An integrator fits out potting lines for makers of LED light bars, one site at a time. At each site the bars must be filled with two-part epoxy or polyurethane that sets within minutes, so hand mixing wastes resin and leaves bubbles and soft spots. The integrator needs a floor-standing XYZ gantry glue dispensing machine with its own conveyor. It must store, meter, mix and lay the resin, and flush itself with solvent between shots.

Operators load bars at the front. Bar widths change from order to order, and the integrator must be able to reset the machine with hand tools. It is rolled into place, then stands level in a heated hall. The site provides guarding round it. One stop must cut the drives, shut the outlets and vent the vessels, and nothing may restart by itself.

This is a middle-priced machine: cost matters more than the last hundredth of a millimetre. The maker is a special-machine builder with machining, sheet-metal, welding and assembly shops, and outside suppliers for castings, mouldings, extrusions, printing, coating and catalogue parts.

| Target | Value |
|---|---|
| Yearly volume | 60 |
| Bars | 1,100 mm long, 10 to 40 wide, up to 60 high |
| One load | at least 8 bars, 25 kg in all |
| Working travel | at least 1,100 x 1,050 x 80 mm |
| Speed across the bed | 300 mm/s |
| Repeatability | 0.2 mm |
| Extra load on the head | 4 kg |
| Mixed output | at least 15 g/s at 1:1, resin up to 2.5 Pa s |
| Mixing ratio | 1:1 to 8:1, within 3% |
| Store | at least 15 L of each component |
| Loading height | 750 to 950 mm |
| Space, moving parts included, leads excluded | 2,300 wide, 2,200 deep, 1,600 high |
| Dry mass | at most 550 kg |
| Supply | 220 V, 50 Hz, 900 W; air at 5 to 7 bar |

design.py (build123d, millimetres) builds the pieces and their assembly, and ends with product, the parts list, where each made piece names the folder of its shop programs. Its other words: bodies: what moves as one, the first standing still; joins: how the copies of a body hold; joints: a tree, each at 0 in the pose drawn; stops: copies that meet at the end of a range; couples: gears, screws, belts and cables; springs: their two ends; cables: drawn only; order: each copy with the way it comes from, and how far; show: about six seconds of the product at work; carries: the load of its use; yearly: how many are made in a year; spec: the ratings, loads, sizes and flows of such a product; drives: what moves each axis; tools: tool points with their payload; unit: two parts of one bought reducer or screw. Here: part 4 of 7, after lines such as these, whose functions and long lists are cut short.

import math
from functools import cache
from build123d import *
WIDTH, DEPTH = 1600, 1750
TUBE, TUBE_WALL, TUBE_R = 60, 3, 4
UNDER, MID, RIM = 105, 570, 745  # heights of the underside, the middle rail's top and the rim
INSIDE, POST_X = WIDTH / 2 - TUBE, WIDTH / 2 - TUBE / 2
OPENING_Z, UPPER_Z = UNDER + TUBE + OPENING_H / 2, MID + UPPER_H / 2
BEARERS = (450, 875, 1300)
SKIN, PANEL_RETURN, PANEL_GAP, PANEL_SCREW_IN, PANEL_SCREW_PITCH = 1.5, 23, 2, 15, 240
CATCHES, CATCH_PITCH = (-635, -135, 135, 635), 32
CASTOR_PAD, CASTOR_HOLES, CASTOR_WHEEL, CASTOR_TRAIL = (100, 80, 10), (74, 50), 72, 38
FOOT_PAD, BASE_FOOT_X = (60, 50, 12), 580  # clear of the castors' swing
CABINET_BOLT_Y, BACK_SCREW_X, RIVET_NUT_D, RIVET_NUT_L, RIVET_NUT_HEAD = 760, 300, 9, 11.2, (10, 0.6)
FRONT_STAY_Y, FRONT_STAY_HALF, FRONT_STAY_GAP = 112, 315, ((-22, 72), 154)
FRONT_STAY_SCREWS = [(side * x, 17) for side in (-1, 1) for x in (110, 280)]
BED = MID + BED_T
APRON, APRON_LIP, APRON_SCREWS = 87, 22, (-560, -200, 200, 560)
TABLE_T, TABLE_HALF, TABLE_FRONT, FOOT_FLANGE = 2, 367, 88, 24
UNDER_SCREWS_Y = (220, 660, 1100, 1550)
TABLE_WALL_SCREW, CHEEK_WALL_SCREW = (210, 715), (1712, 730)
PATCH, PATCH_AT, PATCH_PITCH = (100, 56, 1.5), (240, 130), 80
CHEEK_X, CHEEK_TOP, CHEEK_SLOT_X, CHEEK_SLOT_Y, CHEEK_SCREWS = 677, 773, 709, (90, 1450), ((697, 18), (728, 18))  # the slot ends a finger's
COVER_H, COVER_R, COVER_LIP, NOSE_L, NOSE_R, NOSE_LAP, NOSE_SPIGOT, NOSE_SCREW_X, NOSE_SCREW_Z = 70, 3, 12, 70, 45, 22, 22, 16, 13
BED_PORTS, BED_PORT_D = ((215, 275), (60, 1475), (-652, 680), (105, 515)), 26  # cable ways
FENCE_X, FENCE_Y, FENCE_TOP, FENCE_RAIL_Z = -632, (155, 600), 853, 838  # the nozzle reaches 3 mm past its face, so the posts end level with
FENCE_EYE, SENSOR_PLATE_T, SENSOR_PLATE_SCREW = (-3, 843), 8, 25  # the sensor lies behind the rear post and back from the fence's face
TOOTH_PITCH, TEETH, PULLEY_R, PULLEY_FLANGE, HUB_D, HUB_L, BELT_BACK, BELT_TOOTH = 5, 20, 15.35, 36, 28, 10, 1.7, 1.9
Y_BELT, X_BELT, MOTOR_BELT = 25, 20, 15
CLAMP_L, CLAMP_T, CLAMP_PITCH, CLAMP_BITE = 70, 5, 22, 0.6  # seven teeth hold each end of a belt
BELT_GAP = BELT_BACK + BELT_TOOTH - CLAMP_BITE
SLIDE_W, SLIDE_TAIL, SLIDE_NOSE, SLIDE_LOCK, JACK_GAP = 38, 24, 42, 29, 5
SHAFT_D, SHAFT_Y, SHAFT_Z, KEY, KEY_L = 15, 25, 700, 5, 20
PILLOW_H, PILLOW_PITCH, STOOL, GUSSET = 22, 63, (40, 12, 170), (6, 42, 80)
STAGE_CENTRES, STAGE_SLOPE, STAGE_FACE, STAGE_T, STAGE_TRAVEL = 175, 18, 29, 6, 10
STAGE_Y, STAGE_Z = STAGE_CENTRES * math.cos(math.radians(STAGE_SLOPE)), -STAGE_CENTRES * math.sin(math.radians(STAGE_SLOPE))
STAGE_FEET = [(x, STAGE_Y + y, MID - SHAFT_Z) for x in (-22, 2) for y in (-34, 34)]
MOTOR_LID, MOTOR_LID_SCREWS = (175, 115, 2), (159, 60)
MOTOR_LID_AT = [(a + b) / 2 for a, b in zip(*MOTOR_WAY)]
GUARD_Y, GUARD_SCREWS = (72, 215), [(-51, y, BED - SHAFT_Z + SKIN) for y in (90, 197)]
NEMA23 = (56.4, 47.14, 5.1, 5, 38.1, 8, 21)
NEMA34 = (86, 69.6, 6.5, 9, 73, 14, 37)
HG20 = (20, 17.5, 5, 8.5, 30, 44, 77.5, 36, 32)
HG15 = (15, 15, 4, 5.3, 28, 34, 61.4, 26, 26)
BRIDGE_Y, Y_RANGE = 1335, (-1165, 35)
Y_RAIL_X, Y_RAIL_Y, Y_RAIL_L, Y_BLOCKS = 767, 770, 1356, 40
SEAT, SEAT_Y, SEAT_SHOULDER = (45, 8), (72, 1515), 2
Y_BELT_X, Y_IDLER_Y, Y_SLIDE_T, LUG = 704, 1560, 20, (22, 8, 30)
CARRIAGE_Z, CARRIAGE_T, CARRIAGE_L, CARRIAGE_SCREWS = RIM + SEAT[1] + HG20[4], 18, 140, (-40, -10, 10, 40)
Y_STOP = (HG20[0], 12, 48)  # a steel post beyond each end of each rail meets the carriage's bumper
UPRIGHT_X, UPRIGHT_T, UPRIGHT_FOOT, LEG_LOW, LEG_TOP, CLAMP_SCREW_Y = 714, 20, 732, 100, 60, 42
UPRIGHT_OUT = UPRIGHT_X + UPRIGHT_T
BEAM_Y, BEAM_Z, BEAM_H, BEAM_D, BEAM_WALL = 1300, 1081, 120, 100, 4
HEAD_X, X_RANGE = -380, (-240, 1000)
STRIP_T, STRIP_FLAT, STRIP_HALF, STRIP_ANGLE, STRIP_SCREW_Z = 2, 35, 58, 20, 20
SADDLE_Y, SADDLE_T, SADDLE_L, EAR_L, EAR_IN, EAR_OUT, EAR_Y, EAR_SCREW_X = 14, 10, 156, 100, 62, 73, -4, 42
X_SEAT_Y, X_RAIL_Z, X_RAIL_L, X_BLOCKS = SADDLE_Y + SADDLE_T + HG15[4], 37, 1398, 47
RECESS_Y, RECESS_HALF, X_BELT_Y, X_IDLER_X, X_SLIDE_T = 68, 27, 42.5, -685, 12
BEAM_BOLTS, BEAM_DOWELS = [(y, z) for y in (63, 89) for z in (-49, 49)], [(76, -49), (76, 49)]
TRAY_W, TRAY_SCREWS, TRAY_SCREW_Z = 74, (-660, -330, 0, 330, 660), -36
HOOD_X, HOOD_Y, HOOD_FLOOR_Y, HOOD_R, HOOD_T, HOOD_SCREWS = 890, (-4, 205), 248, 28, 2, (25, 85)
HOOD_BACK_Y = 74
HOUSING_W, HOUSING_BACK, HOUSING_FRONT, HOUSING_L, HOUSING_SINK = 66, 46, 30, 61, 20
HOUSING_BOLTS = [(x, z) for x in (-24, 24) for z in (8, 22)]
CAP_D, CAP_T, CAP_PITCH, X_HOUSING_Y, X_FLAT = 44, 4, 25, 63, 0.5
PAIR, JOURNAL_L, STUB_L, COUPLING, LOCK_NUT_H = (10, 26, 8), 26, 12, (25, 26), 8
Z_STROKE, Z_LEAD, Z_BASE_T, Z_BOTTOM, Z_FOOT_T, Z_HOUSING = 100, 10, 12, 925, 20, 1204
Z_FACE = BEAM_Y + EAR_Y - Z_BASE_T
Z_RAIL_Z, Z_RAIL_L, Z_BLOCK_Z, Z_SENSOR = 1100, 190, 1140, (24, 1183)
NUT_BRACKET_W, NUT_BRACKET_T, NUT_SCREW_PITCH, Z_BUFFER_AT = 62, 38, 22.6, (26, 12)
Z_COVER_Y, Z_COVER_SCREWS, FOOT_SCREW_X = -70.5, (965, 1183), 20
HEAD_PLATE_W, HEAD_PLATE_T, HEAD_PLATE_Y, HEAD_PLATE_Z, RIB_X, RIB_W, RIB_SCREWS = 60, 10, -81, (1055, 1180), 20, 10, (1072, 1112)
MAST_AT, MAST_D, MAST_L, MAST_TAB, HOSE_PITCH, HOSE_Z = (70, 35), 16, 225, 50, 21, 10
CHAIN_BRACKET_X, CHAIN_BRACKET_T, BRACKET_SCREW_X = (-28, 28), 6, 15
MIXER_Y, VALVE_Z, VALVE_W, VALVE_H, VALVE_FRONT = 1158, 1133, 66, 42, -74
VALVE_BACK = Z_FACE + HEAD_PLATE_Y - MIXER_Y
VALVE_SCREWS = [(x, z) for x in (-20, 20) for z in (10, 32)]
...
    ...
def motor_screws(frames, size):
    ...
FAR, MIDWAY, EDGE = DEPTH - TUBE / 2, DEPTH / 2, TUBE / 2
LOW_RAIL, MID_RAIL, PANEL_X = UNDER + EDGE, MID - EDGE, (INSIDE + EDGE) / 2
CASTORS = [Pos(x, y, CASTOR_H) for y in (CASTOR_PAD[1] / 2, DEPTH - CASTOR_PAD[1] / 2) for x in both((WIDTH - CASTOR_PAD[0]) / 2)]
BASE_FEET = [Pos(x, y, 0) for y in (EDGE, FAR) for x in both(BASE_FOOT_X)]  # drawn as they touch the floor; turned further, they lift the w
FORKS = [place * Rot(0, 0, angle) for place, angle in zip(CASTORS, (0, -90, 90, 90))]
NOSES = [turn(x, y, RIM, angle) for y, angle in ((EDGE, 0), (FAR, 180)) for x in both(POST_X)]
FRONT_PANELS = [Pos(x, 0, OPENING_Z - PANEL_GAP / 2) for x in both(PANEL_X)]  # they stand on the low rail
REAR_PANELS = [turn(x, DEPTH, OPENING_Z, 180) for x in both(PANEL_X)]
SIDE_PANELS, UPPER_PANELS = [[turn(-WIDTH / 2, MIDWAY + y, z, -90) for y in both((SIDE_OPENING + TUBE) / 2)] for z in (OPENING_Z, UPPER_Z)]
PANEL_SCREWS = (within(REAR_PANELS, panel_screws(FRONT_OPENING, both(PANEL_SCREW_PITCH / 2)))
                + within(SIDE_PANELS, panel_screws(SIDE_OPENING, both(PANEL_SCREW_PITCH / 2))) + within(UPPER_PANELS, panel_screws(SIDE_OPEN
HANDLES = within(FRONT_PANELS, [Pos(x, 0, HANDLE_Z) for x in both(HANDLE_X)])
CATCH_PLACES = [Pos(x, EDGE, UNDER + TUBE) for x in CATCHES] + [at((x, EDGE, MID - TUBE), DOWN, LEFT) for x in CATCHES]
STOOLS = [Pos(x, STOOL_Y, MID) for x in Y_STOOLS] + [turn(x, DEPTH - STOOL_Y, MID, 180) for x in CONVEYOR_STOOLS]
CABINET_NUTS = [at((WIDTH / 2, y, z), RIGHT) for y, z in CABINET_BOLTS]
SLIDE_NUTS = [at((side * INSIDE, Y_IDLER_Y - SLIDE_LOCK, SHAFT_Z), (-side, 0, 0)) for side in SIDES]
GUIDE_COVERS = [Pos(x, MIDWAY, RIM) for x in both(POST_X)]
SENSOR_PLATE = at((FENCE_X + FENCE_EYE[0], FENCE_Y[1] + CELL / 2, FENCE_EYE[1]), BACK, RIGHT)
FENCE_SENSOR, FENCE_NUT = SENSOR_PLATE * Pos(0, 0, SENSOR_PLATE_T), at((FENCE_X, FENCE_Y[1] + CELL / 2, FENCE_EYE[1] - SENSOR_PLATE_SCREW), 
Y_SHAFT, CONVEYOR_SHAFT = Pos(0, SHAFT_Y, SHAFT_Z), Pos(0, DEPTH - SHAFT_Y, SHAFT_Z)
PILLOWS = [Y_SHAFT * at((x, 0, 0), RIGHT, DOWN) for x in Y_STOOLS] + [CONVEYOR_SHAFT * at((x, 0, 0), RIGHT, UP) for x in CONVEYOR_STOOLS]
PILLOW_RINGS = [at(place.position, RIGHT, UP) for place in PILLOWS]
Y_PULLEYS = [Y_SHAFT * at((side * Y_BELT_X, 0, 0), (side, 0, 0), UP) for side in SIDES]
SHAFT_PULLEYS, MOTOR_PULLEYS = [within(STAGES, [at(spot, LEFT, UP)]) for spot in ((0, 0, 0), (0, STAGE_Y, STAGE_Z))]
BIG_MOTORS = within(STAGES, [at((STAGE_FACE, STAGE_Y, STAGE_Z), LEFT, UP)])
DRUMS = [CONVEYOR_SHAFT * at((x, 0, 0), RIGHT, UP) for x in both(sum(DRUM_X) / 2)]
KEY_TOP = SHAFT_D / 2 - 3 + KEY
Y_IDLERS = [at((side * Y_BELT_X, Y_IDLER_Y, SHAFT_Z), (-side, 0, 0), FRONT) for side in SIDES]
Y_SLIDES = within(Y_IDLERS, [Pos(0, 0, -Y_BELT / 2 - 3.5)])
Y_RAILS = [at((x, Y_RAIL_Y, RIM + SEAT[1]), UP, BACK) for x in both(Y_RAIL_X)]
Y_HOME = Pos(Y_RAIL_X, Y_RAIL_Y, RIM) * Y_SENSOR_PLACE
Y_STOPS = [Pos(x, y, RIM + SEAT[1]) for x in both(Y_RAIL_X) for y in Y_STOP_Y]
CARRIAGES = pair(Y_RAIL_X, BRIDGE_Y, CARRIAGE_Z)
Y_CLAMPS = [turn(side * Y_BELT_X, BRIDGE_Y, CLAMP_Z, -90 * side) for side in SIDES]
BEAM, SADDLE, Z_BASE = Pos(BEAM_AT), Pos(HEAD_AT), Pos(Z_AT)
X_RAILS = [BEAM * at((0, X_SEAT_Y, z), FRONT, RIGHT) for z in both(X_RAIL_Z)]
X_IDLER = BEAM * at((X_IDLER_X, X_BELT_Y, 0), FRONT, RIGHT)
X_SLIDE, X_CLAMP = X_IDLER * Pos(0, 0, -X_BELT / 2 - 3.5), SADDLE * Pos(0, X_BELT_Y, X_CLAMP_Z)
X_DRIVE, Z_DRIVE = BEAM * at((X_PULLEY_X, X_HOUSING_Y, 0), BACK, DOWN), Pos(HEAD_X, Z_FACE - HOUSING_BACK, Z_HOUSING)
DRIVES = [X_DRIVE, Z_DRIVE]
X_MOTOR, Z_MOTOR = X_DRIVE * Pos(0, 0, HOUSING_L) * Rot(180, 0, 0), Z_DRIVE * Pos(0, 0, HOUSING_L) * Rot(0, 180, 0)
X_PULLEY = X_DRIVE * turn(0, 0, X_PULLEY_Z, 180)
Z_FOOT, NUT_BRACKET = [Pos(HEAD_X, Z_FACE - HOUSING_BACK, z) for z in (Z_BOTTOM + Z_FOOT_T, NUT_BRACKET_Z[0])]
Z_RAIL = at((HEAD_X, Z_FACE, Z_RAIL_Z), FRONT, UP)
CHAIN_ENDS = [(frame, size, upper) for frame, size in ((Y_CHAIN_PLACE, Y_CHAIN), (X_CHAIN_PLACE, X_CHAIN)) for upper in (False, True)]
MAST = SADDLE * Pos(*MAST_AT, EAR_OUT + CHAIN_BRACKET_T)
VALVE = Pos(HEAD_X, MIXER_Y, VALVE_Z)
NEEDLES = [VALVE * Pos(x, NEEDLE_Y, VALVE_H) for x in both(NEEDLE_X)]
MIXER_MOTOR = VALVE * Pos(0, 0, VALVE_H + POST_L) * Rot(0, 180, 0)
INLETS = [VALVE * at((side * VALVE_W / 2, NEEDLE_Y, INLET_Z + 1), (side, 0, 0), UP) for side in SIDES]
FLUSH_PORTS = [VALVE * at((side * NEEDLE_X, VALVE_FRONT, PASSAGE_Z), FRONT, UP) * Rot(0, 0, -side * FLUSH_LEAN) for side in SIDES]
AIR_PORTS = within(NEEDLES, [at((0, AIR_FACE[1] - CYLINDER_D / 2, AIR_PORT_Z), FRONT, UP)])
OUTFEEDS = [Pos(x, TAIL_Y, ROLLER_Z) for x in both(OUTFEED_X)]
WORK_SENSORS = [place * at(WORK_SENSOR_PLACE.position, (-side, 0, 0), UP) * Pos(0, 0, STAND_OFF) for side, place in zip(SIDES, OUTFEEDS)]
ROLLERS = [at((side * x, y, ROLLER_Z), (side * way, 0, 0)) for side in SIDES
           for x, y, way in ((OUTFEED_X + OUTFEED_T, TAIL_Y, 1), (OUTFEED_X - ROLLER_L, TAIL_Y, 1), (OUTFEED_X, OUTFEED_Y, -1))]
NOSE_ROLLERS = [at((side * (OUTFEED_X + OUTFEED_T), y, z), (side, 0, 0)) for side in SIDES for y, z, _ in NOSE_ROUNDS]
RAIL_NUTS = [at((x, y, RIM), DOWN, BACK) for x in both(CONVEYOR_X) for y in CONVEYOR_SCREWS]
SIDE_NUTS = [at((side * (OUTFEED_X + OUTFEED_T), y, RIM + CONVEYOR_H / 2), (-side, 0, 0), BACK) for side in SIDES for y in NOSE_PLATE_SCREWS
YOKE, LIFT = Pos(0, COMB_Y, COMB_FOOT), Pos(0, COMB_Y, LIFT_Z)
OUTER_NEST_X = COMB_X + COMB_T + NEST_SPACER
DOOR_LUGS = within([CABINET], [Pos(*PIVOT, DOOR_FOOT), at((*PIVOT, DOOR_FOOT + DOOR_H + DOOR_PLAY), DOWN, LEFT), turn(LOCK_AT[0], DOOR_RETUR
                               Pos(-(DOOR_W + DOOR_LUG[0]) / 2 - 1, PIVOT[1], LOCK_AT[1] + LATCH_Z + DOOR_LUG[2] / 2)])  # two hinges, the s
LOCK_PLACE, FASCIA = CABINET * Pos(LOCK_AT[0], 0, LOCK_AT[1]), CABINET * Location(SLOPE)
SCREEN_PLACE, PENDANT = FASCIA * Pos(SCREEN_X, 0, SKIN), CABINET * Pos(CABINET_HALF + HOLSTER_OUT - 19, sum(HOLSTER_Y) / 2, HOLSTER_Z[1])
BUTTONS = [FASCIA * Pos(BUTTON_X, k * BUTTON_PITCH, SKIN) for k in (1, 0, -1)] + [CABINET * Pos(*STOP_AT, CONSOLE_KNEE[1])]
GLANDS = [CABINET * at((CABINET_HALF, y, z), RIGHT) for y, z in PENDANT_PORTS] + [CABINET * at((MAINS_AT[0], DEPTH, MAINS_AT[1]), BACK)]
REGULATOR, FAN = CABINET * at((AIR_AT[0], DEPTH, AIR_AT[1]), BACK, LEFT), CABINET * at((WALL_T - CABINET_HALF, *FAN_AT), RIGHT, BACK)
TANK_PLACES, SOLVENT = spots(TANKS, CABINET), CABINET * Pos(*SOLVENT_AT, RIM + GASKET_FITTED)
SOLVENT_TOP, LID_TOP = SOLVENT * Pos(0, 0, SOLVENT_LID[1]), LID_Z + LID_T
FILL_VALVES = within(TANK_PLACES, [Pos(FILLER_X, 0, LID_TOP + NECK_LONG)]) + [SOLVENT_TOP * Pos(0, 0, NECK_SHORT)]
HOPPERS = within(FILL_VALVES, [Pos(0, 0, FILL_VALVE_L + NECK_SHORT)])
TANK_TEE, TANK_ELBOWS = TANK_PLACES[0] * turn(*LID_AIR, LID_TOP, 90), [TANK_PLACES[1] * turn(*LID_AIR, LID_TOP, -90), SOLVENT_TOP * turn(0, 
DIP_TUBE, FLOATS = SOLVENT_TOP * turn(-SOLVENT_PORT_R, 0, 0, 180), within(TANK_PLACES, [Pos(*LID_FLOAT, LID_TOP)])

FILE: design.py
SOLVENT_VALVE = DIP_TUBE * Pos(0, 0, DIP_HEAD)
CHECK_VALVE = SOLVENT_VALVE * at(SOLVENT_OUTLET, RIGHT, FRONT)
FLUSH_TEE = CHECK_VALVE * Pos(0, 0, CHECK_VALVE_L)
STRAINERS = within(TANK_PLACES, [Pos(0, 0, TANK_Z[0] - CONE_H - 20)])
PUMPS = within([CABINET], PUMP_SETS)
RELIEFS, UNIONS = [[pump * at((0, way * side * PUMP_UNION, -PUMP_L / 2), (0, way * side, 0), RIGHT) for side, pump in zip(SIDES, PUMPS)] for way in (1, -1)]
PRESSURE_SWITCHES = within(RELIEFS, [at(RELIEF_GAUGE_PORT, RIGHT)])
REDUCERS = within(PUMPS, PUMP_BRACKETS[1:])
SERVOS = within(REDUCERS, [Pos(0, 0, -REDUCER_L)])
PLATE, MANIFOLD = CABINET * at((0, PLATE_Y, PLATE_Z), FRONT, RIGHT), CABINET * Pos(*MANIFOLD_AT, FLOOR)

EARTHS = [(PLATE * Pos(*EARTH_AT, 0), PLATE_T), (CABINET * turn(*FLOOR_EARTH, FLOOR, 0), DECK_T)]  # the paint is masked under them
FRAME_EARTH, DOOR_EARTH = at((CATCHES[-1] + CATCH_PITCH / 2, BEARERS[0], MID - TUBE), DOWN, LEFT), CABINET * at((DOOR_EARTH_AT[0], SKIN, DOOR_EARTH_AT[1]), BACK, RIGHT)
EARTH_BAR_PLACE, DUMP_VALVE = PLATE * Pos(*EARTH_BAR_AT, 0), MANIFOLD * at(MANIFOLD_INLET, BACK, UP)
DIN_X = {name: DIN_START + k + sum(size[0] for size in list(DIN_UNITS.values())[:k]) + DIN_UNITS[name][0] / 2 for k, name in enumerate(DIN_UNITS)}

PLACES = {
    # frame
    "Corner post": [turn(x, y, UNDER, angle) for x, y, angle in ((-POST_X, EDGE, 0), (POST_X, EDGE, 90), (POST_X, FAR, 180), (-POST_X, FAR, 270))],
    "Middle post": [turn(x, y, OPENING_Z, angle) for x, y, angle in ((0, EDGE, 0), (0, FAR, 180), (-POST_X, MIDWAY, 270), (POST_X, MIDWAY, 90))],
    "Stub post": [turn(side * POST_X, MIDWAY, UPPER_Z, 90 * side) for side in SIDES],
    "Cross rail": [Pos(0, EDGE, LOW_RAIL), turn(0, FAR, LOW_RAIL, 180)] + [Pos(0, y, MID_RAIL) for y in (EDGE, FAR, *BEARERS)],
    "Side rail": [Pos(x, MIDWAY, z) for z in (LOW_RAIL, MID_RAIL) for x in both(POST_X)],
    "Top rail": pair(-POST_X, MIDWAY, RIM - EDGE),
    "Castor pad": CASTORS,
    "Foot pad": within(BASE_FEET, [Pos(0, 0, UNDER - FOOT_PAD[2])]),
    "Lift seat": [LIFT],
    "Stool": STOOLS,
    "Gusset": within(STOOLS, [Pos(0, -STOOL[1] / 2, 0)]),
    "Jack lug": [at((side * INSIDE, Y_IDLER_Y + SLIDE_TAIL + JACK_GAP, SHAFT_Z), (0, 0, -side), (-side, 0, 0)) for side in SIDES],
    "Guide seat": [Pos(x, Y_RAIL_Y, RIM) for x in both(Y_RAIL_X)],
    "Rivet nut": SLIDE_NUTS + CABINET_NUTS,
    "Castor plate": CASTORS,
    "Castor fork": FORKS,
    "Castor wheel": within(FORKS, [at((CASTOR_TRAIL, 0, CASTOR_WHEEL / 2 - CASTOR_H), BACK)]),
    "Castor screw": within(CASTORS, driven(grid(*CASTOR_HOLES, -3), UP)),
    # panels and covers
    "Front panel": FRONT_PANELS,
    "Rear panel": REAR_PANELS,
    "Side panel": SIDE_PANELS,
    "Upper panel": UPPER_PANELS,
    "Panel screw": PANEL_SCREWS,
    "Panel shim": within(PANEL_SCREWS, [Pos(0, 0, -SKIN - PANEL_GAP)]),
    "Handle": HANDLES,
    "Handle screw": within(HANDLES, driven(handle_screws(-2.5), BACK)),
    "Catch": CATCH_PLACES,
    "Catch screw": within(CATCH_PLACES, [Pos(x, 0, 3) for x in both(CATCH_PITCH / 2)]),
    "Cover nose": NOSES,
    "Nose screw": [at((side * INSIDE, y, RIM - NOSE_SCREW_Z), (-side, 0, 0)) for y in (EDGE, FAR) for side in SIDES],
    "Left guide cover": GUIDE_COVERS[:1],
    "Right guide cover": GUIDE_COVERS[1:],
    "Guide cover screw": within(GUIDE_COVERS, spots(grid(2 * NOSE_SCREW_X, DEPTH - 2 * COVER_SCREW_Y, COVER_H))),
    # bed
    "Bed": [Pos(0, 0, MID)],
    "Bed screw": spots(BED_SCREWS, Pos(0, 0, BED)),
    "Bed grommet": spots(BED_PORTS, Pos(0, 0, BED)),
    "Apron": [Pos(0, 0, RIM)],
    "Apron screw": driven([(x, APRON, APRON_SCREW_Z) for x in APRON_SCREWS], FRONT),
    "Table stay": [Pos(0, y, BED) for y in BEARERS],
    "Stay screw": spots(STAY_SCREWS, Pos(0, 0, BED + TABLE_T)),
    "Front stay": [Pos(0, FRONT_STAY_Y, BED)],
    "Front stay screw": spots(FRONT_STAY_SCREWS, Pos(0, FRONT_STAY_Y, BED + TABLE_T)),
    "Table": [Pos(0, 0, RIM)],
    "Table nut": [Pos(x, y, BED + TABLE_T) for x in both(TABLE_SCREW_X) for y in UNDER_SCREWS_Y],
    "Table screw": driven([(x, y, MID) for x in both(TABLE_SCREW_X) for y in UNDER_SCREWS_Y], UP),
    "Table back": [Pos(0, DEPTH, MID_RAIL)],
    "Table back screw": driven([(x, DEPTH + TABLE_T, MID_RAIL) for x in (-BACK_SCREW_X, 0, BACK_SCREW_X)], FRONT),
    "Patch": [Pos(x, PATCH_AT[1], RIM) for x in both(PATCH_AT[0])],
    "Patch screw": spots(PATCH_SCREWS, Pos(0, 0, RIM + PATCH[2])),
    "Left cheek": [Pos(-CHEEK_X, 0, BED)],
    "Right cheek": [Pos(CHEEK_X, 0, BED)],
    "Cheek nut": [Pos(x, y, BED + TABLE_T) for x in both(CHEEK_SCREW_X) for y in UNDER_SCREWS_Y],
    "Cheek screw": driven([(x, y, MID) for x in both(CHEEK_SCREW_X) for y in UNDER_SCREWS_Y], UP),
    "Cheek spacer": [Pos(side * x, y, RIM) for side in SIDES for x, y in CHEEK_SCREWS],
    "Cheek top screw": [Pos(side * x, y, CHEEK_TOP) for side in SIDES for x, y in CHEEK_SCREWS],
    "Wall screw": [at((side * x, *spot), (side * way, 0, 0)) for x, spot, way in ((TABLE_HALF, TABLE_WALL_SCREW, 1), (CHEEK_X, CHEEK_WALL_SCREW, -1)) for side in SIDES],
    "Fence post": [Pos(FENCE_X, y, BED) for y in FENCE_Y],
    "Fence rail": [at((FENCE_X, FENCE_Y[0] + CELL / 2, FENCE_RAIL_Z), BACK, LEFT)],
    "Fence foot screw": driven([(FENCE_X, y, MID) for y in FENCE_Y], UP),
    "Fence rail screw": [at((FENCE_X, y + way * CELL / 2, FENCE_RAIL_Z), (0, way, 0)) for y, way in zip(FENCE_Y, SIDES)],
    "Fence sensor": [FENCE_SENSOR],
    "Sensor plate": [SENSOR_PLATE],
    "Sensor plate screw": [FENCE_NUT * Pos(0, 0, SENSOR_PLATE_T)],
    "Fence sensor screw": sensor_screws([FENCE_SENSOR]),
    # cross shaft, conveyor shaft and their motors
    "Cross shaft": [Y_SHAFT],
    "Conveyor shaft": [CONVEYOR_SHAFT],
    "Pillow block": PILLOWS,
    "Pillow ring": PILLOW_RINGS,
    "Ring set screw": set_screws(PILLOW_RINGS, 12, SHAFT_D / 2, 4),
    "Pillow screw": within(PILLOWS, driven([(x, PILLOW_H - 6, 0) for x in both(PILLOW_PITCH / 2)], BACK)),
    "Key": [shaft * Pos(x, 0, KEY_TOP - KEY) for shaft, keys in ((Y_SHAFT, Y_KEYS), (CONVEYOR_SHAFT, CONVEYOR_KEYS)) for x in keys],
    "Y pulley": Y_PULLEYS,
    "Shaft pulley": SHAFT_PULLEYS,
    "Motor pulley": MOTOR_PULLEYS,
    "Pulley set screw": set_screws(Y_PULLEYS, hub_screw(Y_BELT), KEY_TOP, 4) + set_screws(SHAFT_PULLEYS, hub_screw(MOTOR_BELT), KEY_TOP, 4),
    "Motor set screw": set_screws(MOTOR_PULLEYS, hub_screw(MOTOR_BELT), NEMA34[5] / 2 + 2, 5),
    "Motor bracket": within(STAGES, [Pos(STAGE_FACE, STAGE_Y, STAGE_Z)]),
    "Bracket washer": within(STAGES, driven(STAGE_FEET, UP)),
    "Bracket screw": within(within(STAGES, driven(STAGE_FEET, UP)), [Pos(0, 0, 1.6)]),
    "Belt guard": STAGES,
    "Belt guard screw": within(STAGES, spots(GUARD_SCREWS)),
    "Motor lid": [Pos(*spot, MID - MOTOR_LID[2]) for spot in on_bed([MOTOR_LID_AT])],
    "Motor lid screw": driven([(*spot, MID - MOTOR_LID[2]) for spot in on_bed(grid(*MOTOR_LID_SCREWS, centre=MOTOR_LID_AT))], UP),
    "Big motor": BIG_MOTORS,
    "Big motor shaft": BIG_MOTORS,
    "Big motor screw": motor_screws(BIG_MOTORS, NEMA34),
    "Motor belt": within(STAGES, [at((0, 0, 0), RIGHT, (0, STAGE_Y, STAGE_Z))]),
    # Y axis
    "Y idler slide": Y_SLIDES,
    "Y idler": Y_IDLERS,
    "Y idler core": Y_IDLERS,
    "Y idler screw": within(Y_IDLERS, [Pos(0, 0, Y_BELT / 2 + 3.5)]),
    "Y lock screw": within(Y_SLIDES, [Pos(SLIDE_LOCK, 0, -6.5)]),
    "Y jack screw": within(Y_SLIDES, [at((-SLIDE_TAIL - JACK_GAP - LUG[1], 0, -Y_SLIDE_T / 2), LEFT)]),
    "Y belt": [Y_SHAFT * at((x, 0, 0), RIGHT, BACK) for x in both(Y_BELT_X)],
    "Y rail": Y_RAILS,
    "Y rail screw": within(Y_RAILS, rail_screws(HG20, Y_RAIL_L)),
    "Bumper": within(CARRIAGES, [at(end, outward) for end, outward in zip(CARRIAGE_ENDS, (FRONT, BACK))]),
    "Y stop": Y_STOPS,
    "Bumper screw": within(Y_STOPS, [Pos(0, 0, Y_STOP[2])]),
    "Home switch": [Y_HOME, BEAM * X_SENSOR_PLACE, Z_BASE * Z_SENSOR_PLACE],
    "Home switch screw": sensor_screws([Y_HOME, BEAM * X_SENSOR_PLACE, Z_BASE * Z_SENSOR_PLACE]),
    "Y block": [at((x, BRIDGE_Y + y, RIM + SEAT[1]), UP, BACK) for x in both(Y_RAIL_X) for y in both(Y_BLOCKS)],
    "Y carriage": CARRIAGES,
    "Y block screw": within(CARRIAGES, spots(CARRIAGE_BLOCK_SCREWS, Pos(0, 0, -7))),
    "Upright": [BEAM * Pos(x, 0, 0) for x in both(UPRIGHT_X + UPRIGHT_T / 2)],
    "Upright screw": within(CARRIAGES, driven([(UPRIGHT_X - Y_RAIL_X, y, CARRIAGE_T / 2) for y in CARRIAGE_SCREWS], RIGHT)),
    "Y clamp": Y_CLAMPS,
    "Y clamp screw": within(Y_CLAMPS, driven([(x, CLAMP_FOOT_Y, 0) for x in both(CLAMP_SCREW_Y)], UP)),
    "Y clamp plate": within(Y_CLAMPS, [Pos(0, 0, -BELT_GAP)]),
    "Y plate screw": within(Y_CLAMPS, driven(clamp_screws(Y_BELT, -BELT_GAP - CLAMP_T), UP)),
    # X axis
    "Beam": [BEAM],
    "Beam bolt": [BEAM * at((side * UPRIGHT_OUT, y, z), (side, 0, 0)) for side in SIDES for y, z in BEAM_BOLTS],
    "Beam dowel": [BEAM * at((side * (UPRIGHT_OUT - 30), y, z), (side, 0, 0)) for side in SIDES for y, z in BEAM_DOWELS],
    "Beam cover": [BEAM],
    "Beam cover screw": within([BEAM], driven([(x, 0, z) for x, z, _ in grid(2 * UPRIGHT_X + UPRIGHT_T, 2 * STRIP_SCREW_Z)], BACK)),
    "X rail": X_RAILS,
    "X rail screw": within(X_RAILS, rail_screws(HG15, X_RAIL_L)),
    "Buffer": [BEAM * at((side * UPRIGHT_X, BUFFER_Y, 0), (-side, 0, 0)) for side in SIDES]
        + within([NUT_BRACKET], [at((*Z_BUFFER_AT, 0), DOWN), Pos(*Z_BUFFER_AT, NUT_BRACKET_H)]),
    "X idler slide": [X_SLIDE],
    "X idler": [X_IDLER],
    "X idler core": [X_IDLER],
    "X idler screw": [X_IDLER * Pos(0, 0, X_BELT / 2 + 3.5)],
    "X lock screw": [X_SLIDE * Pos(SLIDE_LOCK, 0, -6.5)],
    "X jack screw": [X_SLIDE * at((-SLIDE_TAIL - JACK_GAP - UPRIGHT_T, 0, -X_SLIDE_T / 2), LEFT)],
    "X belt": [X_IDLER],
    "Drive housing": DRIVES,
    "Housing screw": within(DRIVES, driven([(x, HOUSING_SINK - HOUSING_FRONT, z) for x, z in HOUSING_BOLTS], BACK)),
    "Pair outer ring": within(DRIVES, [Pos(), Pos(0, 0, PAIR[2])]),
    "Pair inner ring": within(DRIVES, [Pos(), Pos(0, 0, PAIR[2])]),
    "Bearing cap": DRIVES,
    "Cap screw": within(DRIVES, driven(grid(CAP_PITCH, CAP_PITCH, -CAP_T), UP)),
    "Lock nut": within(DRIVES, [Pos(0, 0, 2 * PAIR[2])]),
    "Coupling": within(DRIVES, [Pos(0, 0, JOURNAL_L)]) + [VALVE * Pos(0, 0, MIXER_COUPLING_Z)],
    "X shaft": [X_DRIVE * Rot(0, 0, 180)],
    "X pulley": [X_PULLEY],
    "X set screw": set_screws([X_PULLEY], hub_screw(X_BELT), 5 - X_FLAT, 8),
    "X motor": [X_MOTOR],
    "X motor shaft": [X_MOTOR],
    "Motor screw": motor_screws([X_MOTOR, Z_MOTOR, MIXER_MOTOR], NEMA23),
    "Hood": [Pos(HOOD_AT)],
    "Hood front": [Pos(HOOD_AT) * Pos(0, HOOD_Y[0], 0)],
    "Hood back": [Pos(HOOD_AT) * Pos(0, HOOD_BACK_Y, 0)],
    "Hood screw": [BEAM * Pos(UPRIGHT_X + UPRIGHT_T / 2, y, BEAM_H / 2 + HOOD_T) for y in HOOD_SCREWS],
    "Chain tray": [BEAM],
    "Tray screw": within([BEAM], driven([(x, BEAM_D + HOOD_T, TRAY_SCREW_Z) for x in TRAY_SCREWS], FRONT)),
    "Y chain run": [Y_CHAIN_PLACE],
    "Y chain loop": [Y_CHAIN_PLACE],
    "X chain run": [X_CHAIN_PLACE],
    "X chain loop": [X_CHAIN_PLACE],
    "Chain screw": [place for frame, size, upper in CHAIN_ENDS[:3] for place in spots(chain_screws(size, upper), frame)],
    "Chain end screw": spots(chain_screws(X_CHAIN, True), X_CHAIN_PLACE),
    "Chain nut": [frame * at(spot, DOWN) for (frame, size, upper), t in zip(CHAIN_ENDS, (DECK_T, HOOD_T, HOOD_T)) for spot in chain_screws(size, upper, -t)],
    # carriage
    "X block": within(X_RAILS, [Pos(HEAD_X + x, 0, 0) for x in both(X_BLOCKS)]),
    "Saddle": [SADDLE],
    "X block screw": within([SADDLE], driven([(x, SADDLE_Y, z) for x, z in SADDLE_BLOCK_SCREWS], BACK)),
    "X clamp": [X_CLAMP],
    "X clamp screw": within([SADDLE], driven([(x, SADDLE_Y, z) for x, z in X_CLAMP_SCREWS], BACK)),
    "X clamp plate": [X_CLAMP * Pos(0, 0, -BELT_GAP)],
    "X plate screw": within([X_CLAMP], driven(clamp_screws(X_BELT, -BELT_GAP - CLAMP_T), UP)),
    "Chain bracket": [SADDLE],
    "Chain bracket screw": spots(BRACKET_SCREWS, SADDLE * Pos(0, 0, CHAIN_BRACKET_T)),
    "Mast": [MAST],
    "Mast screw": [MAST * at((0, 0, -CHAIN_BRACKET_T), DOWN)],
    "Hose clamp": [MAST * Pos(0, 0, MAST_L)],
    "Hose clamp screw": [MAST * Pos(0, 0, MAST_L + 8)],
    # Z axis
    "Z base": [Z_BASE],
    "Z base screw": within([SADDLE], driven([(x, EAR_Y - Z_BASE_T, z) for x, z in EAR_SCREWS], BACK)),
    "Z foot": [Z_FOOT],
    "Z foot screw": within([Z_BASE], driven([(x, Z_BASE_T, Z_FOOT_T / 2) for x in both(FOOT_SCREW_X)], FRONT)),
    "Foot outer ring": [Z_FOOT * Pos(0, 0, -7)],
    "Foot inner ring": [Z_FOOT * Pos(0, 0, -7)],
    "Z rail": [Z_RAIL],
    "Z rail screw": within([Z_RAIL], rail_screws(HG15, Z_RAIL_L)),
    "Z motor": [Z_MOTOR],
    "Z motor shaft": [Z_MOTOR],
    "Ball screw": [Z_DRIVE],
    "Left Z cover": [Z_BASE],
    "Right Z cover": [Z_BASE],
    "Z cover screw": [Z_BASE * at((side * (HOUSING_W / 2 + SKIN), Z_BASE_T / 2, z - Z_BOTTOM), (side, 0, 0)) for side in SIDES for z in Z_COVER_SCREWS],
    "Z block": [at((HEAD_X, Z_FACE, Z_BLOCK_Z), FRONT, UP)],
    "Ball nut": [NUT_BRACKET],
    "Ball nut screw": within([NUT_BRACKET], driven(grid(NUT_SCREW_PITCH, NUT_SCREW_PITCH, -10), UP)),
    "Nut bracket": [NUT_BRACKET],
    "Z block screw": within([NUT_BRACKET], driven([(x, NUT_BRACKET_FRONT + NUT_BRACKET_SINK, z) for x, z in Z_BLOCK_SCREWS], BACK)),
    # head
    "Head plate": [VALVE * Pos(0, VALVE_BACK, 0)],
    "Head screw": driven([(HEAD_X + x, Z_FACE + HEAD_PLATE_Y, z) for x in both(RIB_X) for z in RIB_SCREWS], BACK),
    "Valve body": [VALVE],
    "Valve screw": within([VALVE], driven([(x, VALVE_BACK + HEAD_PLATE_T - 5.5, z) for x, z in VALVE_SCREWS], FRONT)),
    "Plug": [VALVE * at((side * VALVE_W / 2, OUTLET_Y, PASSAGE_Z), (side, 0, 0)) for side in SIDES],
    "Valve seat": within(NEEDLES, [Pos(0, 0, SEAT_Z - VALVE_H)]),
    "Cylinder seal": within(NEEDLES, [Pos(0, 0, -SEAL_SEAT[1] / 2)]),
    "Valve cylinder": NEEDLES,
    "Needle": NEEDLES,
    "Stem seal": within(NEEDLES, [Pos(0, 0, z) for z in STEM_SEAL_Z]),
    "Piston seal": within(NEEDLES, [Pos(0, 0, PISTON_Z + PISTON_T / 2)]),
    "Valve spring": within(NEEDLES, [Pos(0, 0, PISTON_Z + PISTON_T)]),
    "Valve cap": within(NEEDLES, [Pos(0, 0, CYLINDER_H)]),
    "Air elbow": AIR_PORTS,
    "Flush elbow": FLUSH_PORTS,
    "Inlet valve": INLETS,
    "Inlet lever": INLETS,
    "Motor post": spots(grid(NEMA23[1], NEMA23[1], VALVE_H), VALVE),
    "Motor plate": [VALVE * Pos(0, 0, VALVE_H + POST_L)],
    "Mixer motor": [MIXER_MOTOR],
    "Mixer motor shaft": [MIXER_MOTOR],
    "Mixer shaft": [VALVE],
    "Mixer outer ring": [VALVE * Pos(0, 0, VALVE_H - k * MIXER_BEARING[2]) for k in (2, 1)],
    "Mixer inner ring": [VALVE * Pos(0, 0, VALVE_H - k * MIXER_BEARING[2]) for k in (2, 1)],
    "Lip seal": [VALVE * Pos(0, 0, SOCKET_DEPTH)],
    "Mixer nut": [VALVE],
    "Mixing tube": [VALVE],
    "Mixing element": [VALVE],
    # conveyor and combs
    "Conveyor rail": [at((x, CONVEYOR_Y[0], RIM + CONVEYOR_H / 2), BACK, LEFT) for x in both(CONVEYOR_X)],
    "Slot nut": RAIL_NUTS + SIDE_NUTS + [FENCE_NUT],
    "Conveyor screw": within(RAIL_NUTS, [Pos(0, 0, TABLE_T)]),
    "Left outfeed": OUTFEEDS[:1],
    "Right outfeed": OUTFEEDS[1:],
    "Rail side screw": within(SIDE_NUTS, [Pos(0, 0, OUTFEED_T)]),
    "Nose plate": [Pos(x, CONVEYOR_Y[0], RIM) for x in both(OUTFEED_X + OUTFEED_T / 2)],
    "Nose guard": [Pos(x, CONVEYOR_Y[0], RIM) for x in both(CONVEYOR_X + (CELL + SKIN) / 2)],
    "Nose roller": within(NOSE_ROLLERS, [Pos(0, 0, 1)]),
    "Nose axle": NOSE_ROLLERS,
    "Nose axle screw": within(NOSE_ROLLERS, [at((0, 0, -OUTFEED_T), DOWN)]),
    "Nose guard screw": within(NOSE_ROLLERS[1:3] + NOSE_ROLLERS[4:], [Pos(0, 0, ROLLER_L + SKIN)]),
    "Roller": within(ROLLERS, [Pos(0, 0, 1)]),
    "Roller core": ROLLERS,
    "Tail bolt": within(ROLLERS[0::3], [Pos(0, 0, ROLLER_L - 3)]),
    "Tail nut": within(ROLLERS[1::3], [Rot(180, 0, 0)]),
    "Roller screw": within(ROLLERS[2::3], [Pos(0, 0, ROLLER_L - 3)]),
    "Roller nut": within(ROLLERS[2::3], [Pos(0, 0, -OUTFEED_T - CELL) * Rot(180, 0, 0)]),
    "Drum": DRUMS,
    "Drum set screw": set_screws(DRUMS, 0, KEY_TOP, 10),
    "Long belt": [CONVEYOR_SHAFT * Pos(x, 0, 0) for x in both(CONVEYOR_X)],
    "Short belt": [CONVEYOR_SHAFT * Pos(x, 0, 0) for x in both(OUTFEED_X - ROLLER_L / 2)],
    "Work sensor": WORK_SENSORS,
    "Stand-off": within(WORK_SENSORS, spots(sensor_holes(Pos(0, 0, -STAND_OFF)))),
    "Work sensor screw": sensor_screws(WORK_SENSORS),
    "Lift body": [LIFT],
    "Lift screw": within([LIFT], driven(grid(*LIFT_HOLES, -LIFT_SEAT[1]), UP)),
    "Lift ram": [LIFT],
    "Yoke": [YOKE],
    "Yoke screw": spots(grid(*LIFT_HOLES), YOKE),
    "Comb": [YOKE * Pos(x, 0, 0) for x in both(YOKE_X)],
    "Comb screw": within([YOKE], driven([(x, y, -YOKE_T) for x in both(YOKE_X) for y in YOKE_SCREWS], UP)),
    "Nest comb": [Pos(x, COMB_Y + y + NEST_SHIFT, NEST_SLOT_Z) for x in both(COMB_X - NEST_T / 2) for y in both(NEST_Y)]
        + [Pos(OUTER_NEST_X + NEST_T / 2, COMB_Y - NEST_Y + NEST_SHIFT, NEST_SLOT_Z)],
    "Nest screw": [at((side * (COMB_X - NEST_T), COMB_Y + y, NEST_SLOT_Z), (-side, 0, 0)) for side in SIDES for y in NEST_SCREWS],
    "Nest spacer": [at((COMB_X + COMB_T, COMB_Y + y, NEST_SLOT_Z), RIGHT) for y in NEST_SCREWS[:2]],
    "Outer nest screw": [at((OUTER_NEST_X + NEST_T, COMB_Y + y, NEST_SLOT_Z), RIGHT) for y in NEST_SCREWS[:2]],
    # cabinet
    "Outer wall": [CABINET],
    "Inner wall": [CABINET],
    "Cabinet floor": [CABINET * Pos(0, 0, UNDER)],
    "Bulkhead": [CABINET * Pos(0, BULKHEAD_Y, 0)],
    "Plate seal": [CABINET * Pos(0, BULKHEAD_Y, PLATE_Z)],
    "Cable entry": [CABINET * at((x, BULKHEAD_Y - WALL_T, z), FRONT, RIGHT) for x, z in ENTRIES],  # their membranes are left undrawn
    "Deck": [CABINET * Pos(0, 0, RIM)],
    "Console": [CABINET],
    "Console side": [CABINET * Pos(x, 0, RIM) for x in both(CONSOLE_HALF - SKIN / 2)],
    "Cabinet bolt": within(CABINET_NUTS, [Pos(0, 0, WALL_T)]),
    "Foot boss": spots(FEET, CABINET * Pos(0, 0, FLOOR)),
    "Foot": spots(FEET, CABINET) + BASE_FEET,
    "Foot nut": within(spots(FEET, CABINET), [at((0, 0, UNDER), DOWN)]) + within(BASE_FEET, [at((0, 0, UNDER - FOOT_PAD[2]), DOWN)]),
    "Door lug": DOOR_LUGS,
    "Door pin": DOOR_LUGS[:3],
    "Door": [CABINET * Pos(0, 0, sum(DOOR_Z) / 2)],
    "Lock": [LOCK_PLACE],
    "Latch": [LOCK_PLACE * Pos(0, 0, LATCH_Z)],

    "Hatch": [CABINET * Pos(CABINET_HALF, sum(HATCH_Y) / 2, sum(HATCH_Z) / 2)],
    "Hatch screw": within([CABINET], driven([(CABINET_HALF + SKIN, y, z) for y, z in HATCH_SCREWS], LEFT)),
    "Fascia": [FASCIA],
    "Fascia screw": spots(FASCIA_SCREWS, FASCIA * Pos(0, 0, SKIN)),
    "Screen": [SCREEN_PLACE],
    "Screen foil": [SCREEN_PLACE],
    "Screen glass": [SCREEN_PLACE],
    "Selector": [BUTTONS[0]],
    "Selector cap": [BUTTONS[0]],
    "Halt button": [BUTTONS[1]],
    "Halt button cap": [BUTTONS[1]],
    "Start button": [BUTTONS[2]],
    "Start button cap": [BUTTONS[2]],
    "Emergency stop": [BUTTONS[3]],
    "Emergency stop cap": [BUTTONS[3]],
    "Holster": [CABINET * Pos(CABINET_HALF, sum(HOLSTER_Y) / 2, HOLSTER_Z[1])],
    "Holster screw": within([CABINET], driven([(CABINET_HALF + SKIN, y, z) for y, z in HOLSTER_SCREWS], LEFT)),
    "Pendant": [PENDANT],
    "Pendant window": [PENDANT],
    "Gland": GLANDS,
    "Gland nut": within(GLANDS + [REGULATOR], [at((0, 0, -WALL_T), DOWN)]),
    "Side grommet": [CABINET * at((-CABINET_HALF, *SIDE_PORT), LEFT)],
    "Deck grommet": [CABINET * Pos(*DECK_PORT, RIM)],
    "Fan": [FAN],
    "Fan screw": spots(grid(FAN_PITCH, FAN_PITCH, 25), FAN),
    # tanks and pumps
    "Tank shell": within(TANK_PLACES, [Pos(0, 0, TANK_Z[0])]),
    "Tank cone": within(TANK_PLACES, [Pos(0, 0, TANK_Z[0] - CONE_H)]),
    "Tank outlet": within(TANK_PLACES, [Pos(0, 0, TANK_Z[0] - CONE_H)]),
    "Tank flange": within(TANK_PLACES, [Pos(0, 0, TANK_Z[1])]),
    "Tank ring": within(TANK_PLACES, [Pos(0, 0, RIM)]),
    "Tank screw": within(TANK_PLACES, spots(grid(*RING_SCREWS, RIM + 4))),
    "Gasket": within(TANK_PLACES, [Pos(0, 0, TANK_Z[1])]),
    "Tank lid": within(TANK_PLACES, [Pos(0, 0, LID_Z)]),
    "Eye bolt": within(TANK_PLACES, spots(ring(LOBE_R, LID_TOP))),
    "Long neck": within(TANK_PLACES, [Pos(FILLER_X, 0, LID_TOP)]),
    "Short neck": within(HOPPERS, [Rot(180, 0, 0)]) + [SOLVENT_TOP],
    "Fill valve": FILL_VALVES,
    "Hopper": HOPPERS,
    "Float switch": FLOATS,
    "Tank elbow": TANK_ELBOWS,
    "Tank tee": [TANK_TEE],
    "Safety valve": within(TANK_PLACES, [Pos(*LID_RELIEF, LID_TOP)]) + [SOLVENT_TOP * Pos(SOLVENT_PORT_R, 0, 0)],
    "Strainer": STRAINERS,
    "Solvent shell": [SOLVENT * Pos(0, 0, -SOLVENT_H)],
    "Solvent bottom": [SOLVENT * Pos(0, 0, -SOLVENT_H)],
    "Solvent lid": [SOLVENT],
    "Solvent gasket": [CABINET * Pos(*SOLVENT_AT, RIM)],
    "Solvent screw": spots(ring(SOLVENT_BOLT_R), SOLVENT_TOP),
    "Dip tube": [DIP_TUBE],
    "Solvent valve": [SOLVENT_VALVE],
    "Check valve": [CHECK_VALVE],
    "Flush tee": [FLUSH_TEE],
    "Pump bracket": within(PUMPS, PUMP_BRACKETS),
    "Pump foot screw": within(within(PUMPS, PUMP_BRACKETS), PUMP_FEET),
    "Pump foot nut": within(within(within(PUMPS, PUMP_BRACKETS), PUMP_FEET), [at((0, 0, -BRACKET_T - DECK_T), DOWN)]),
    "Pump screw": within(within(PUMPS, PUMP_BRACKETS), spots(grid(PUMP_PITCH, PUMP_PITCH, BRACKET_T))),
    "Pump": PUMPS,
    "Pump shaft": PUMPS,
    "Relief valve": RELIEFS,
    "Pressure switch": PRESSURE_SWITCHES,
    "Hose union": UNIONS,
    "Pump coupling": within(PUMPS, [Pos(0, 0, PUMP_GAP / 2 - 25)]),
    "Reducer": REDUCERS,
    "Reducer output": REDUCERS,
    "Reducer input": SERVOS,
    "Servo": SERVOS,
    "Servo shaft": SERVOS,
    "Servo screw": within(SERVOS, driven(grid(PUMP_PITCH, PUMP_PITCH, -7), UP)),
    # electrics and air
    "Electrical plate": [PLATE],
    "Plate nut": [CABINET * at((side * (CABINET_HALF - WALL_T - PLATE_T), PLATE_SCREW_Y, PLATE_Z + z), (-side, 0, 0)) for side in SIDES for z in PLATE_SCREWS],
    "Plate screw": [CABINET * at((side * CABINET_HALF, PLATE_SCREW_Y, PLATE_Z + z), (side, 0, 0)) for side in SIDES for z in PLATE_SCREWS],
    "Mounting rail": [PLATE * Pos(0, DIN_Z, 0)],
    "Mounting rail screw": [PLATE * Pos(x, DIN_Z, 1) for x in DIN_SCREWS],
    "Breaker": [PLATE * Pos(DIN_X["Breaker"], DIN_Z, 0)],
    "Mains terminal": [PLATE * Pos(DIN_X["Mains terminal"], DIN_Z, 0)],
    "Contactor": [PLATE * Pos(DIN_X["Contactor"], DIN_Z, 0)],
    "Safety relay": [PLATE * Pos(DIN_X["Safety relay"], DIN_Z, 0)],
    "Logic supply": [PLATE * Pos(DIN_X["Logic supply"], DIN_Z, 0)],
    "Motor supply": [PLATE * Pos(DIN_X["Motor supply"], DIN_Z, 0)],
    "PLC": [PLATE * Pos(DIN_X["PLC"], DIN_Z, 0)],
    "Stepper driver": [PLATE * Pos(x, 0, 0) for x in STEPPER_DRIVERS],
    "Servo driver": [PLATE * Pos(x, 0, 0) for x in SERVO_DRIVERS],
    "Controller": [PLATE * Pos(*CONTROLLER_AT, 0)],
    "Unit screw": [place for size, spot in FLAT_UNITS for place in spots(driver_screws(size, UNIT_EAR), PLATE * Pos(*spot, 0))],
    "Board": [PLATE * Pos(*BOARD_AT, BOARD_GAP)],
    "Board spacer": spots(grid(*BOARD_HOLES, 0, BOARD_AT), PLATE),
    "Board screw": spots(grid(*BOARD_HOLES, BOARD_GAP + BOARD[2], BOARD_AT), PLATE),
    "Earth terminal": [place for place, _ in EARTHS] + [FRAME_EARTH, DOOR_EARTH * Pos(0, 0, STUD_FLANGE)],
    "Earth nut": [place * at((0, 0, -t), DOWN) for place, t in EARTHS] + [DOOR_EARTH * Pos(0, 0, STUD_FLANGE + 0.8)],
    "Earth screw": [place * Pos(0, 0, 0.8) for place in [place for place, _ in EARTHS] + [FRAME_EARTH]],
    "Earth stud": [DOOR_EARTH],
    "Earth bar": [EARTH_BAR_PLACE],
    "Earth bar screw": spots(EARTH_BAR_SCREWS, EARTH_BAR_PLACE),
    "Manifold": [MANIFOLD],
    "Dump valve": [DUMP_VALVE],
    "Manifold nut": [MANIFOLD * at((*spot, -DECK_T), DOWN) for spot in MANIFOLD_SCREWS],
    "Manifold screw": spots(MANIFOLD_SCREWS, MANIFOLD * Pos(0, 0, 9)),
    "Regulator": [REGULATOR],
}


# ---------------------------------------------------------------- product

S235, DC01, INOX, ALU, PROFILE = "mild steel S235", "steel DC01", "stainless steel 304", "aluminium 6061-T6", "aluminium 6063-T6"
DARK, LIGHT, BLACK, SILVER, BRIGHT, POLISHED = "#4b4b4d paint", "#d4d5d7 paint", "black paint", "aluminium", "stainless steel", "chrome"
RUBBER, TEAL, RED, BLACK_PLASTIC, WHITE_HOSE = "black rubber", "#3f7f78 plastic", "#d8283c plastic", "black plastic", "white plastic"
BLACK_ANODISED, EARTH_CORE = "black anodised", "#8fb520 plastic"
BELTING = {"material": "rubber", "flexible": True}

CASTOR, PILLOW = "heavy-duty swivel castor 72 with brake, 300 kg", "pillow block KP002, bore 15"
ROLLER, NOSE_ROLLER = "crowned idler roller 50 x 28 on sealed bearings", "crowned idler roller 30 x 28 on sealed bearings, axle tapped M6"
Y_GUIDE, X_GUIDE, Z_GUIDE = "profile rail guide HGH20CA, 1356 long", "profile rail guide HGH15CA, 1398 long", "profile rail guide HGH15CA, 190 long"
Y_IDLER, X_IDLER_UNIT = "toothed idler HTD 5M, 20 teeth, belt 25, on sealed bearings", "toothed idler HTD 5M, 20 teeth, belt 20, on sealed bearings"
BIG_STEPPER, X_STEPPER = "closed-loop stepper motor NEMA 34, 4.5 N m, 48 V 4.2 A, with encoder", "closed-loop stepper motor NEMA 23, 1.9 N m, 48 V 3 A, with encoder"
Z_STEPPER, MIXER_STEPPER = "stepper motor NEMA 23, 1.2 N m, 48 V 3 A, with 24 V power-off brake", "stepper motor NEMA 23, 2.5 N m, 48 V 4 A"
ANGULAR, BALL_SCREW = "angular contact ball bearing 7000, 10 x 26 x 8", "ball screw 12 x 10 with flanged nut and machined ends"
Y_DRAG, X_DRAG, SENSOR = "drag chain 24 x 64, radius 139", "drag chain 24 x 54, radius 97", "photoelectric sensor 24 V, NPN"
INLET, MIXER, LIFT_CYLINDER = "mini ball valve G1/8 with elbow, tube 12, 25 bar", "disposable dynamic mixer 13-12", "guided air cylinder, bore 50, stroke 50, with two reed switches"
SWING_LOCK, TOUCH_SCREEN, TEACH_PENDANT = "flush swing-handle cabinet lock", "touch screen 7 inch, 24 V 10 W", "teach pendant 24 V"
SELECTOR, HALT_BUTTON, START_BUTTON = "selector switch 22 mm", "push button 22 mm, red", "push button 22 mm, green"
EMERGENCY_STOP, GEAR_PUMP = "emergency stop 22 mm, 2 NC", "gear metering pump, stainless (9 cc a turn for A, 4 for B)"
WELD_NUT = "square weld nut DIN 928 M5"
PLANETARY, AC_SERVO = "planetary reducer 60, 10:1, with clamp hub", "AC servo motor 60, 230 V 400 W, 1.27 N m, with encoder"


def made(folder, material, finish, **more):
    return {"folder": folder, "material": material, "finish": finish, **more}


def bought(what, grams, finish, **more):
    return {"bought": what, "grams": grams, "finish": finish, **more}


def stainless(what):
    return {"bought": what, "finish": BRIGHT}


def threads(d, mouths, way, length, pitch=None, male=False):
    return [{"male": male, "d": d, "pitch": pitch or PITCH[d], "from": list(mouth), "to": list(Vector(mouth) + Vector(way) * length)} for mouth in mouths]


def stud(d, length, pitch=None):
    return threads(d, [(0, 0, 0)], DOWN, length, pitch, True)


def hub_thread(belt):
    return threads(4, [(HUB_D / 2, 0, hub_screw(belt))], LEFT, 4.2 if belt != X_BELT else 9)


def neck_thread(length):
    return threads(G1[0], [(0, 0, length + NECK_THREAD)], DOWN, NECK_THREAD - 4, G1[1], True)


def block_threads(size):
    return threads(size[2], grid(size[7], size[8], size[4]), DOWN, size[2] + 1)


FLANGE_THREADS, WELD_NUT_THREAD = threads(5, grid(PUMP_PITCH, PUMP_PITCH), DOWN, 10), threads(5, [(0, 0, 0)], UP, 4.2)
VALVE_THREADS = (threads(27, [(0, 0, 0)], UP, SOCKET_DEPTH - 3, 1.5) + threads(12, [(x, NEEDLE_Y, VALVE_H - SEAL_SEAT[1]) for x in both(NEEDLE_X)], DOWN,
    SPIGOT_L + 1 - SEAL_SEAT[1], 1)
                 + threads(5, grid(NEMA23[1], NEMA23[1], VALVE_H), DOWN, 10))


def copies(name, *numbers):
    return [f"{name}-{k}" for k in numbers or range(1, len(PLACES[name]) + 1)]


def every(*names):
    """Copies by their own names, or all the copies of a piece."""
    return [copy for name in names for copy in (copies(name) if name in PLACES else [name])]


def place_of(copy):
    name, number = copy.rsplit("-", 1)
    return PLACES[name][int(number) - 1]


def point(place, *offset):
    return [round(v, 2) for v in (place * Pos(*offset)).position]


def axis_of(place):
    return [round(v, 6) + 0 for v in Plane(place).z_dir]


def joined(how, firsts, seconds, count=1):
    """Joins each of the first copies to the nearest of the second."""
    nearest = lambda copy: sorted(seconds, key=lambda other: (place_of(other).position - place_of(copy).position).length)
    return [[copy, other, how] for copy in firsts for other in nearest(copy)[:count]]


def hinge(name, on, place, **more):
    return {"name": name, "type": "hinge", "on": on, "moves": name, "at": point(place), "axis": axis_of(place), **more}


def slide(name, on, moves, place, axis, travel):
    return {"name": name, "type": "slide", "on": on, "moves": moves, "at": point(place), "axis": list(axis), "range": list(travel)}


def stop(joint, value, first, second):
    return {"joint": joint, "at": value, "between": [first, second]}


def belted(follows, drive, wheel, driver, belt):
    return {"follows": follows, "drive": drive, "between": [wheel, driver], "belt": belt}


def put(way, travel, *names):
    """One step; the way is the side that the copies come from."""
    return [{"put": every(*names), "from": list(way), "travel": travel}]


def led(path, *names):
    return [{"put": every(*names), "path": [list(move) for move in path]}]


def fit(*names, travel=60, way=1):
    """Each copy goes in along its own axis, as a screw does."""
    steps = {}
    for copy in every(*names):
        steps.setdefault((copy.rsplit("-", 1)[0], *[way * v + 0 for v in axis_of(place_of(copy))]), []).append(copy)
    return [{"put": group, "from": list(key[1:]), "travel": travel} for key, group in steps.items()]


def laid(*names):
    # Timing belts are threaded and clamped, flat belts spliced in place; the endless motor belts are slipped over the shaft's end beforehand
    return [{"put": [copy], "in_place": "wound"} for copy in every(*names)]


def group(name, first, *steps):
    return [{"group": name, "steps": [{"put": every(*first)}] + [step for part in steps for step in part]}]


def nth(k, *names, of=2):
    """The share of these pieces' copies that belongs to unit k of several like ones."""
    return [copy for name in names for copy in copies(name)[(k - 1) * len(PLACES[name]) // of:k * len(PLACES[name]) // of]]


def frame_steps():
    return [
        {"put": every("Corner post")},
        *put(UP, 700, *copies("Cross rail", 1, 2)), *put(UP, 700, *copies("Side rail", 1, 2)), *put(UP, 700, "Middle post"),
        *put(UP, 300, *copies("Cross rail", 3, 4)), *put(UP, 300, *copies("Side rail", 3, 4)), *put(UP, 300, *copies("Cross rail", 5, 6, 7)),
        *put(UP, 300, "Stub post"), *put(UP, 100, "Lift seat"), *put(UP, 100, "Top rail"), *put(UP, 40, "Guide seat"),
        *put(UP, 200, "Stool"), *put(UP, 200, "Gusset"), *put(UP, 100, "Jack lug"), *put(DOWN, 60, "Castor pad", "Foot pad"), *fit("Rivet nut", travel=30),
        *[step for k in range(1, 5) for step in put(DOWN, 100, *nth(k, "Castor plate", "Castor fork", "Castor wheel", of=4))],
        *led([(0, 0, -13), (0, -120, 0)], *copies("Castor screw")[0::2]), *led([(0, 0, -13), (0, 120, 0)], *copies("Castor screw")[1::2]),
        *[step for k in range(5, 9) for step in group(f"foot {k}", [f"Foot-{k}"], put(UP, 70, f"Foot nut-{k}")) + put(DOWN, 60, f"@foot {k}")],
        *put(UP, 100, "Cover nose"), *fit("Nose screw"),
        *put(BACK, 60, "Rear panel"), *put(LEFT, 60, "Side panel", "Upper panel"), *put(FRONT, 30, *copies("Panel shim")[:8]), *put(RIGHT, 30, *copies("Panel shim")[8:]),
        *fit("Panel screw", "Catch", "Catch screw", "Earth terminal-3", "Earth screw-3", travel=30),
        *put(UP, 300, "Bed"), *fit("Bed screw", "Bed grommet"), *put(UP, 200, "Table stay"), *fit("Stay screw")]


def shaft_steps(name, shaft, pillows, keys, hubs, set_screws, way):
    """Bearings and hubs go on from the ends, the inner ones first."""
    side = lambda copy: RIGHT if place_of(copy).position.X >= 0 else LEFT
    bearing = lambda k: put(side(f"Pillow block-{k}"), 800, f"Pillow block-{k}", f"Pillow ring-{k}")
    inner, outer = pillows[:-2], pillows[-2:]
    return group(name, [shaft], *map(bearing, inner), put(UP, 20, f"Key-{keys[1]}"), put(RIGHT, 800, hubs[0]), *map(bearing, outer),
                 put(UP, 20, *copies("Key", keys[0], keys[2])), *[put(side(hub), 100, hub) for hub in hubs[1:]],
                 fit(*set_screws, *copies("Ring set screw", *pillows), travel=30)) + put(way, 200, "@" + name)


def stage_steps(k):
    name = f"motor stage {k}"
    return group(name, nth(k, "Motor bracket"), put((3 - 2 * k, 0, 0), 80, *nth(k, "Big motor", "Big motor shaft")), fit(*nth(k, "Big motor screw"), travel=120),
                 fit(*nth(k, "Motor pulley", "Motor set screw"))) + put(UP, 250, "@" + name)


def y_side_steps(k):
    idler, leg, inward = f"Y idler {k}", f"leg {k}", (3 - 2 * k, 0, 0)
    return [*group(idler, nth(k, "Y idler slide"), put(inward, 40, *nth(k, "Y idler", "Y idler core")), fit(*nth(k, "Y idler screw"))), *put(UP, 150, "@" + idler),
            *fit(*nth(k, "Y lock screw", "Y jack screw")), *laid(*nth(k, "Y belt")),
            *put(UP, 100, *nth(k, "Y rail")), *fit(*nth(k, "Y rail screw")), *led([(0, 200, 0), (0, 0, 100)], *nth(k, "Y block")),
            *put(UP, 100, *nth(k, "Y carriage")), *fit(*nth(k, "Y block screw")),
            *group(leg, nth(k, "Upright"), put(DOWN, 40, *nth(k, "Y clamp")), fit(*nth(k, "Y clamp screw"))), *put(UP, 200, "@" + leg), *fit(*nth(k, "Upright screw")),
            *led([(0, 0, -4), (60 * inward[0], 0, 0)], *nth(k, "Y clamp plate")), *fit(*nth(k, "Y plate screw"))]


def conveyor_steps(k):
    rail, inward, first = f"conveyor {k}", (3 - 2 * k, 0, 0), 3 * k - 2
    nuts = copies("Slot nut", *range(4 * k - 3, 4 * k + 1), *range(5 * k + 4, 5 * k + 9))
    roller = lambda n, way: put(way, 60, f"Roller-{n}", f"Roller core-{n}")
    nose = group(f"nose {k}", nth(k, "Nose plate"), *[put(-Vector(inward), 40, f"Nose roller-{n}", f"Nose axle-{n}") for n in range(first, first + 3)],
                 fit(*nth(k, "Nose axle screw")),
                 put(-Vector(inward), 40, *nth(k, "Nose guard")), fit(*nth(k, "Nose guard screw")))
    return [*group(rail, nth(k, "Conveyor rail"), put(BACK, 1600, *nuts), put(inward, 60, ("Left outfeed", "Right outfeed")[k - 1]), nose, put(FRONT, 100, f"@nose {k}"),
                   fit(*nth(k, "Rail side screw")),
                   roller(first, -Vector(inward)), roller(first + 1, inward), roller(first + 2, inward), fit(*nth(k, "Tail bolt", "Tail nut", "Roller screw", "Roller nut"), travel=90),
                   fit(*nth(k, "Stand-off", "Work sensor", "Work sensor screw"))),
            *put(UP, 150, "@" + rail), *fit(*nth(k, "Conveyor screw"))]


def cheek_steps(k, cheek):
    return group(f"cheek {k}", [cheek], put(UP, 20, *nth(k, "Cheek nut"))) + led([(0, 0, 5), (80 * (3 - 2 * k), 0, 0), (0, 0, 600)], f"@cheek {k}")


def bed_steps():
    return [
        *put(UP, 250, "Apron"), *fit("Apron screw"), *put(UP, 200, "Front stay"), *fit("Front stay screw"), *put(UP, 200, "Lift body", "Lift ram"), *fit("Lift screw"),
        *group("comb set", ["Yoke"], put(UP, 50, "Comb"), fit("Comb screw", "Nest spacer"), put(RIGHT, 40, "Nest comb-5"), fit("Outer nest screw", travel=80)),
        *put(UP, 150, "@comb set"), *fit("Yoke screw"),
        *group("table", ["Table"], put(UP, 20, "Table nut"), conveyor_steps(1), conveyor_steps(2), put(UP, 30, "Patch"), fit("Patch screw")), *put(UP, 600, "@table"),
        *fit("Table screw"),
        *laid("Long belt", "Short belt"), *put(BACK, 50, "Table back"), *fit("Table back screw"),
        *put(UP, 150, *copies("Nest comb", 1, 2, 3, 4)), *fit("Nest screw"),
        *put(UP, 60, "Cheek spacer"), *cheek_steps(1, "Left cheek"), *cheek_steps(2, "Right cheek"), *fit("Cheek screw", "Cheek top screw", "Wall screw"),
        *group("fence", ["Fence post"], put(UP, 100, copies("Slot nut")[-1]), put(UP, 100, "Fence rail"), fit("Fence rail screw"),
               fit("Sensor plate", "Sensor plate screw", "Fence sensor", "Fence sensor screw")),
        *put(UP, 400, "@fence"), *fit("Fence foot screw")]


def housing_steps(k):
    way = -Vector(axis_of(DRIVES[k - 1]))
    return group(f"housing {k}", nth(k, "Drive housing"), *[put(way, 40, f"Pair outer ring-{n}", f"Pair inner ring-{n}") for n in (2 * k, 2 * k - 1)],
                 put(way, 40, *nth(k, "Bearing cap")), fit(*nth(k, "Cap screw")))


def motor_steps(k, motor):
    way = axis_of(DRIVES[k - 1])
    return [*put(way, 70, f"Lock nut-{k}"), *put(way, 70, f"Coupling-{k}"), *put(way, 50, motor, motor + " shaft"), *fit(*nth(k, "Motor screw", of=3), travel=120)]


def needle_steps(k):
    piston = f"piston {k}"
    return [*fit(*nth(k, "Valve seat", "Cylinder seal", "Valve cylinder")), *group(piston, nth(k, "Needle"), put(DOWN, 40, f"Stem seal-{2 * k}"), put(DOWN, 40, f"Stem seal-{2 * k - 1}"), put(UP, 50, *nth(k, "Piston seal"))),
            *put(UP, 100, "@" + piston),
            *fit(*nth(k, "Valve spring", "Valve cap", "Air elbow", "Flush elbow")), *put((2 * k - 3, 0, 0), 40, *nth(k, "Inlet valve", "Inlet lever"))]
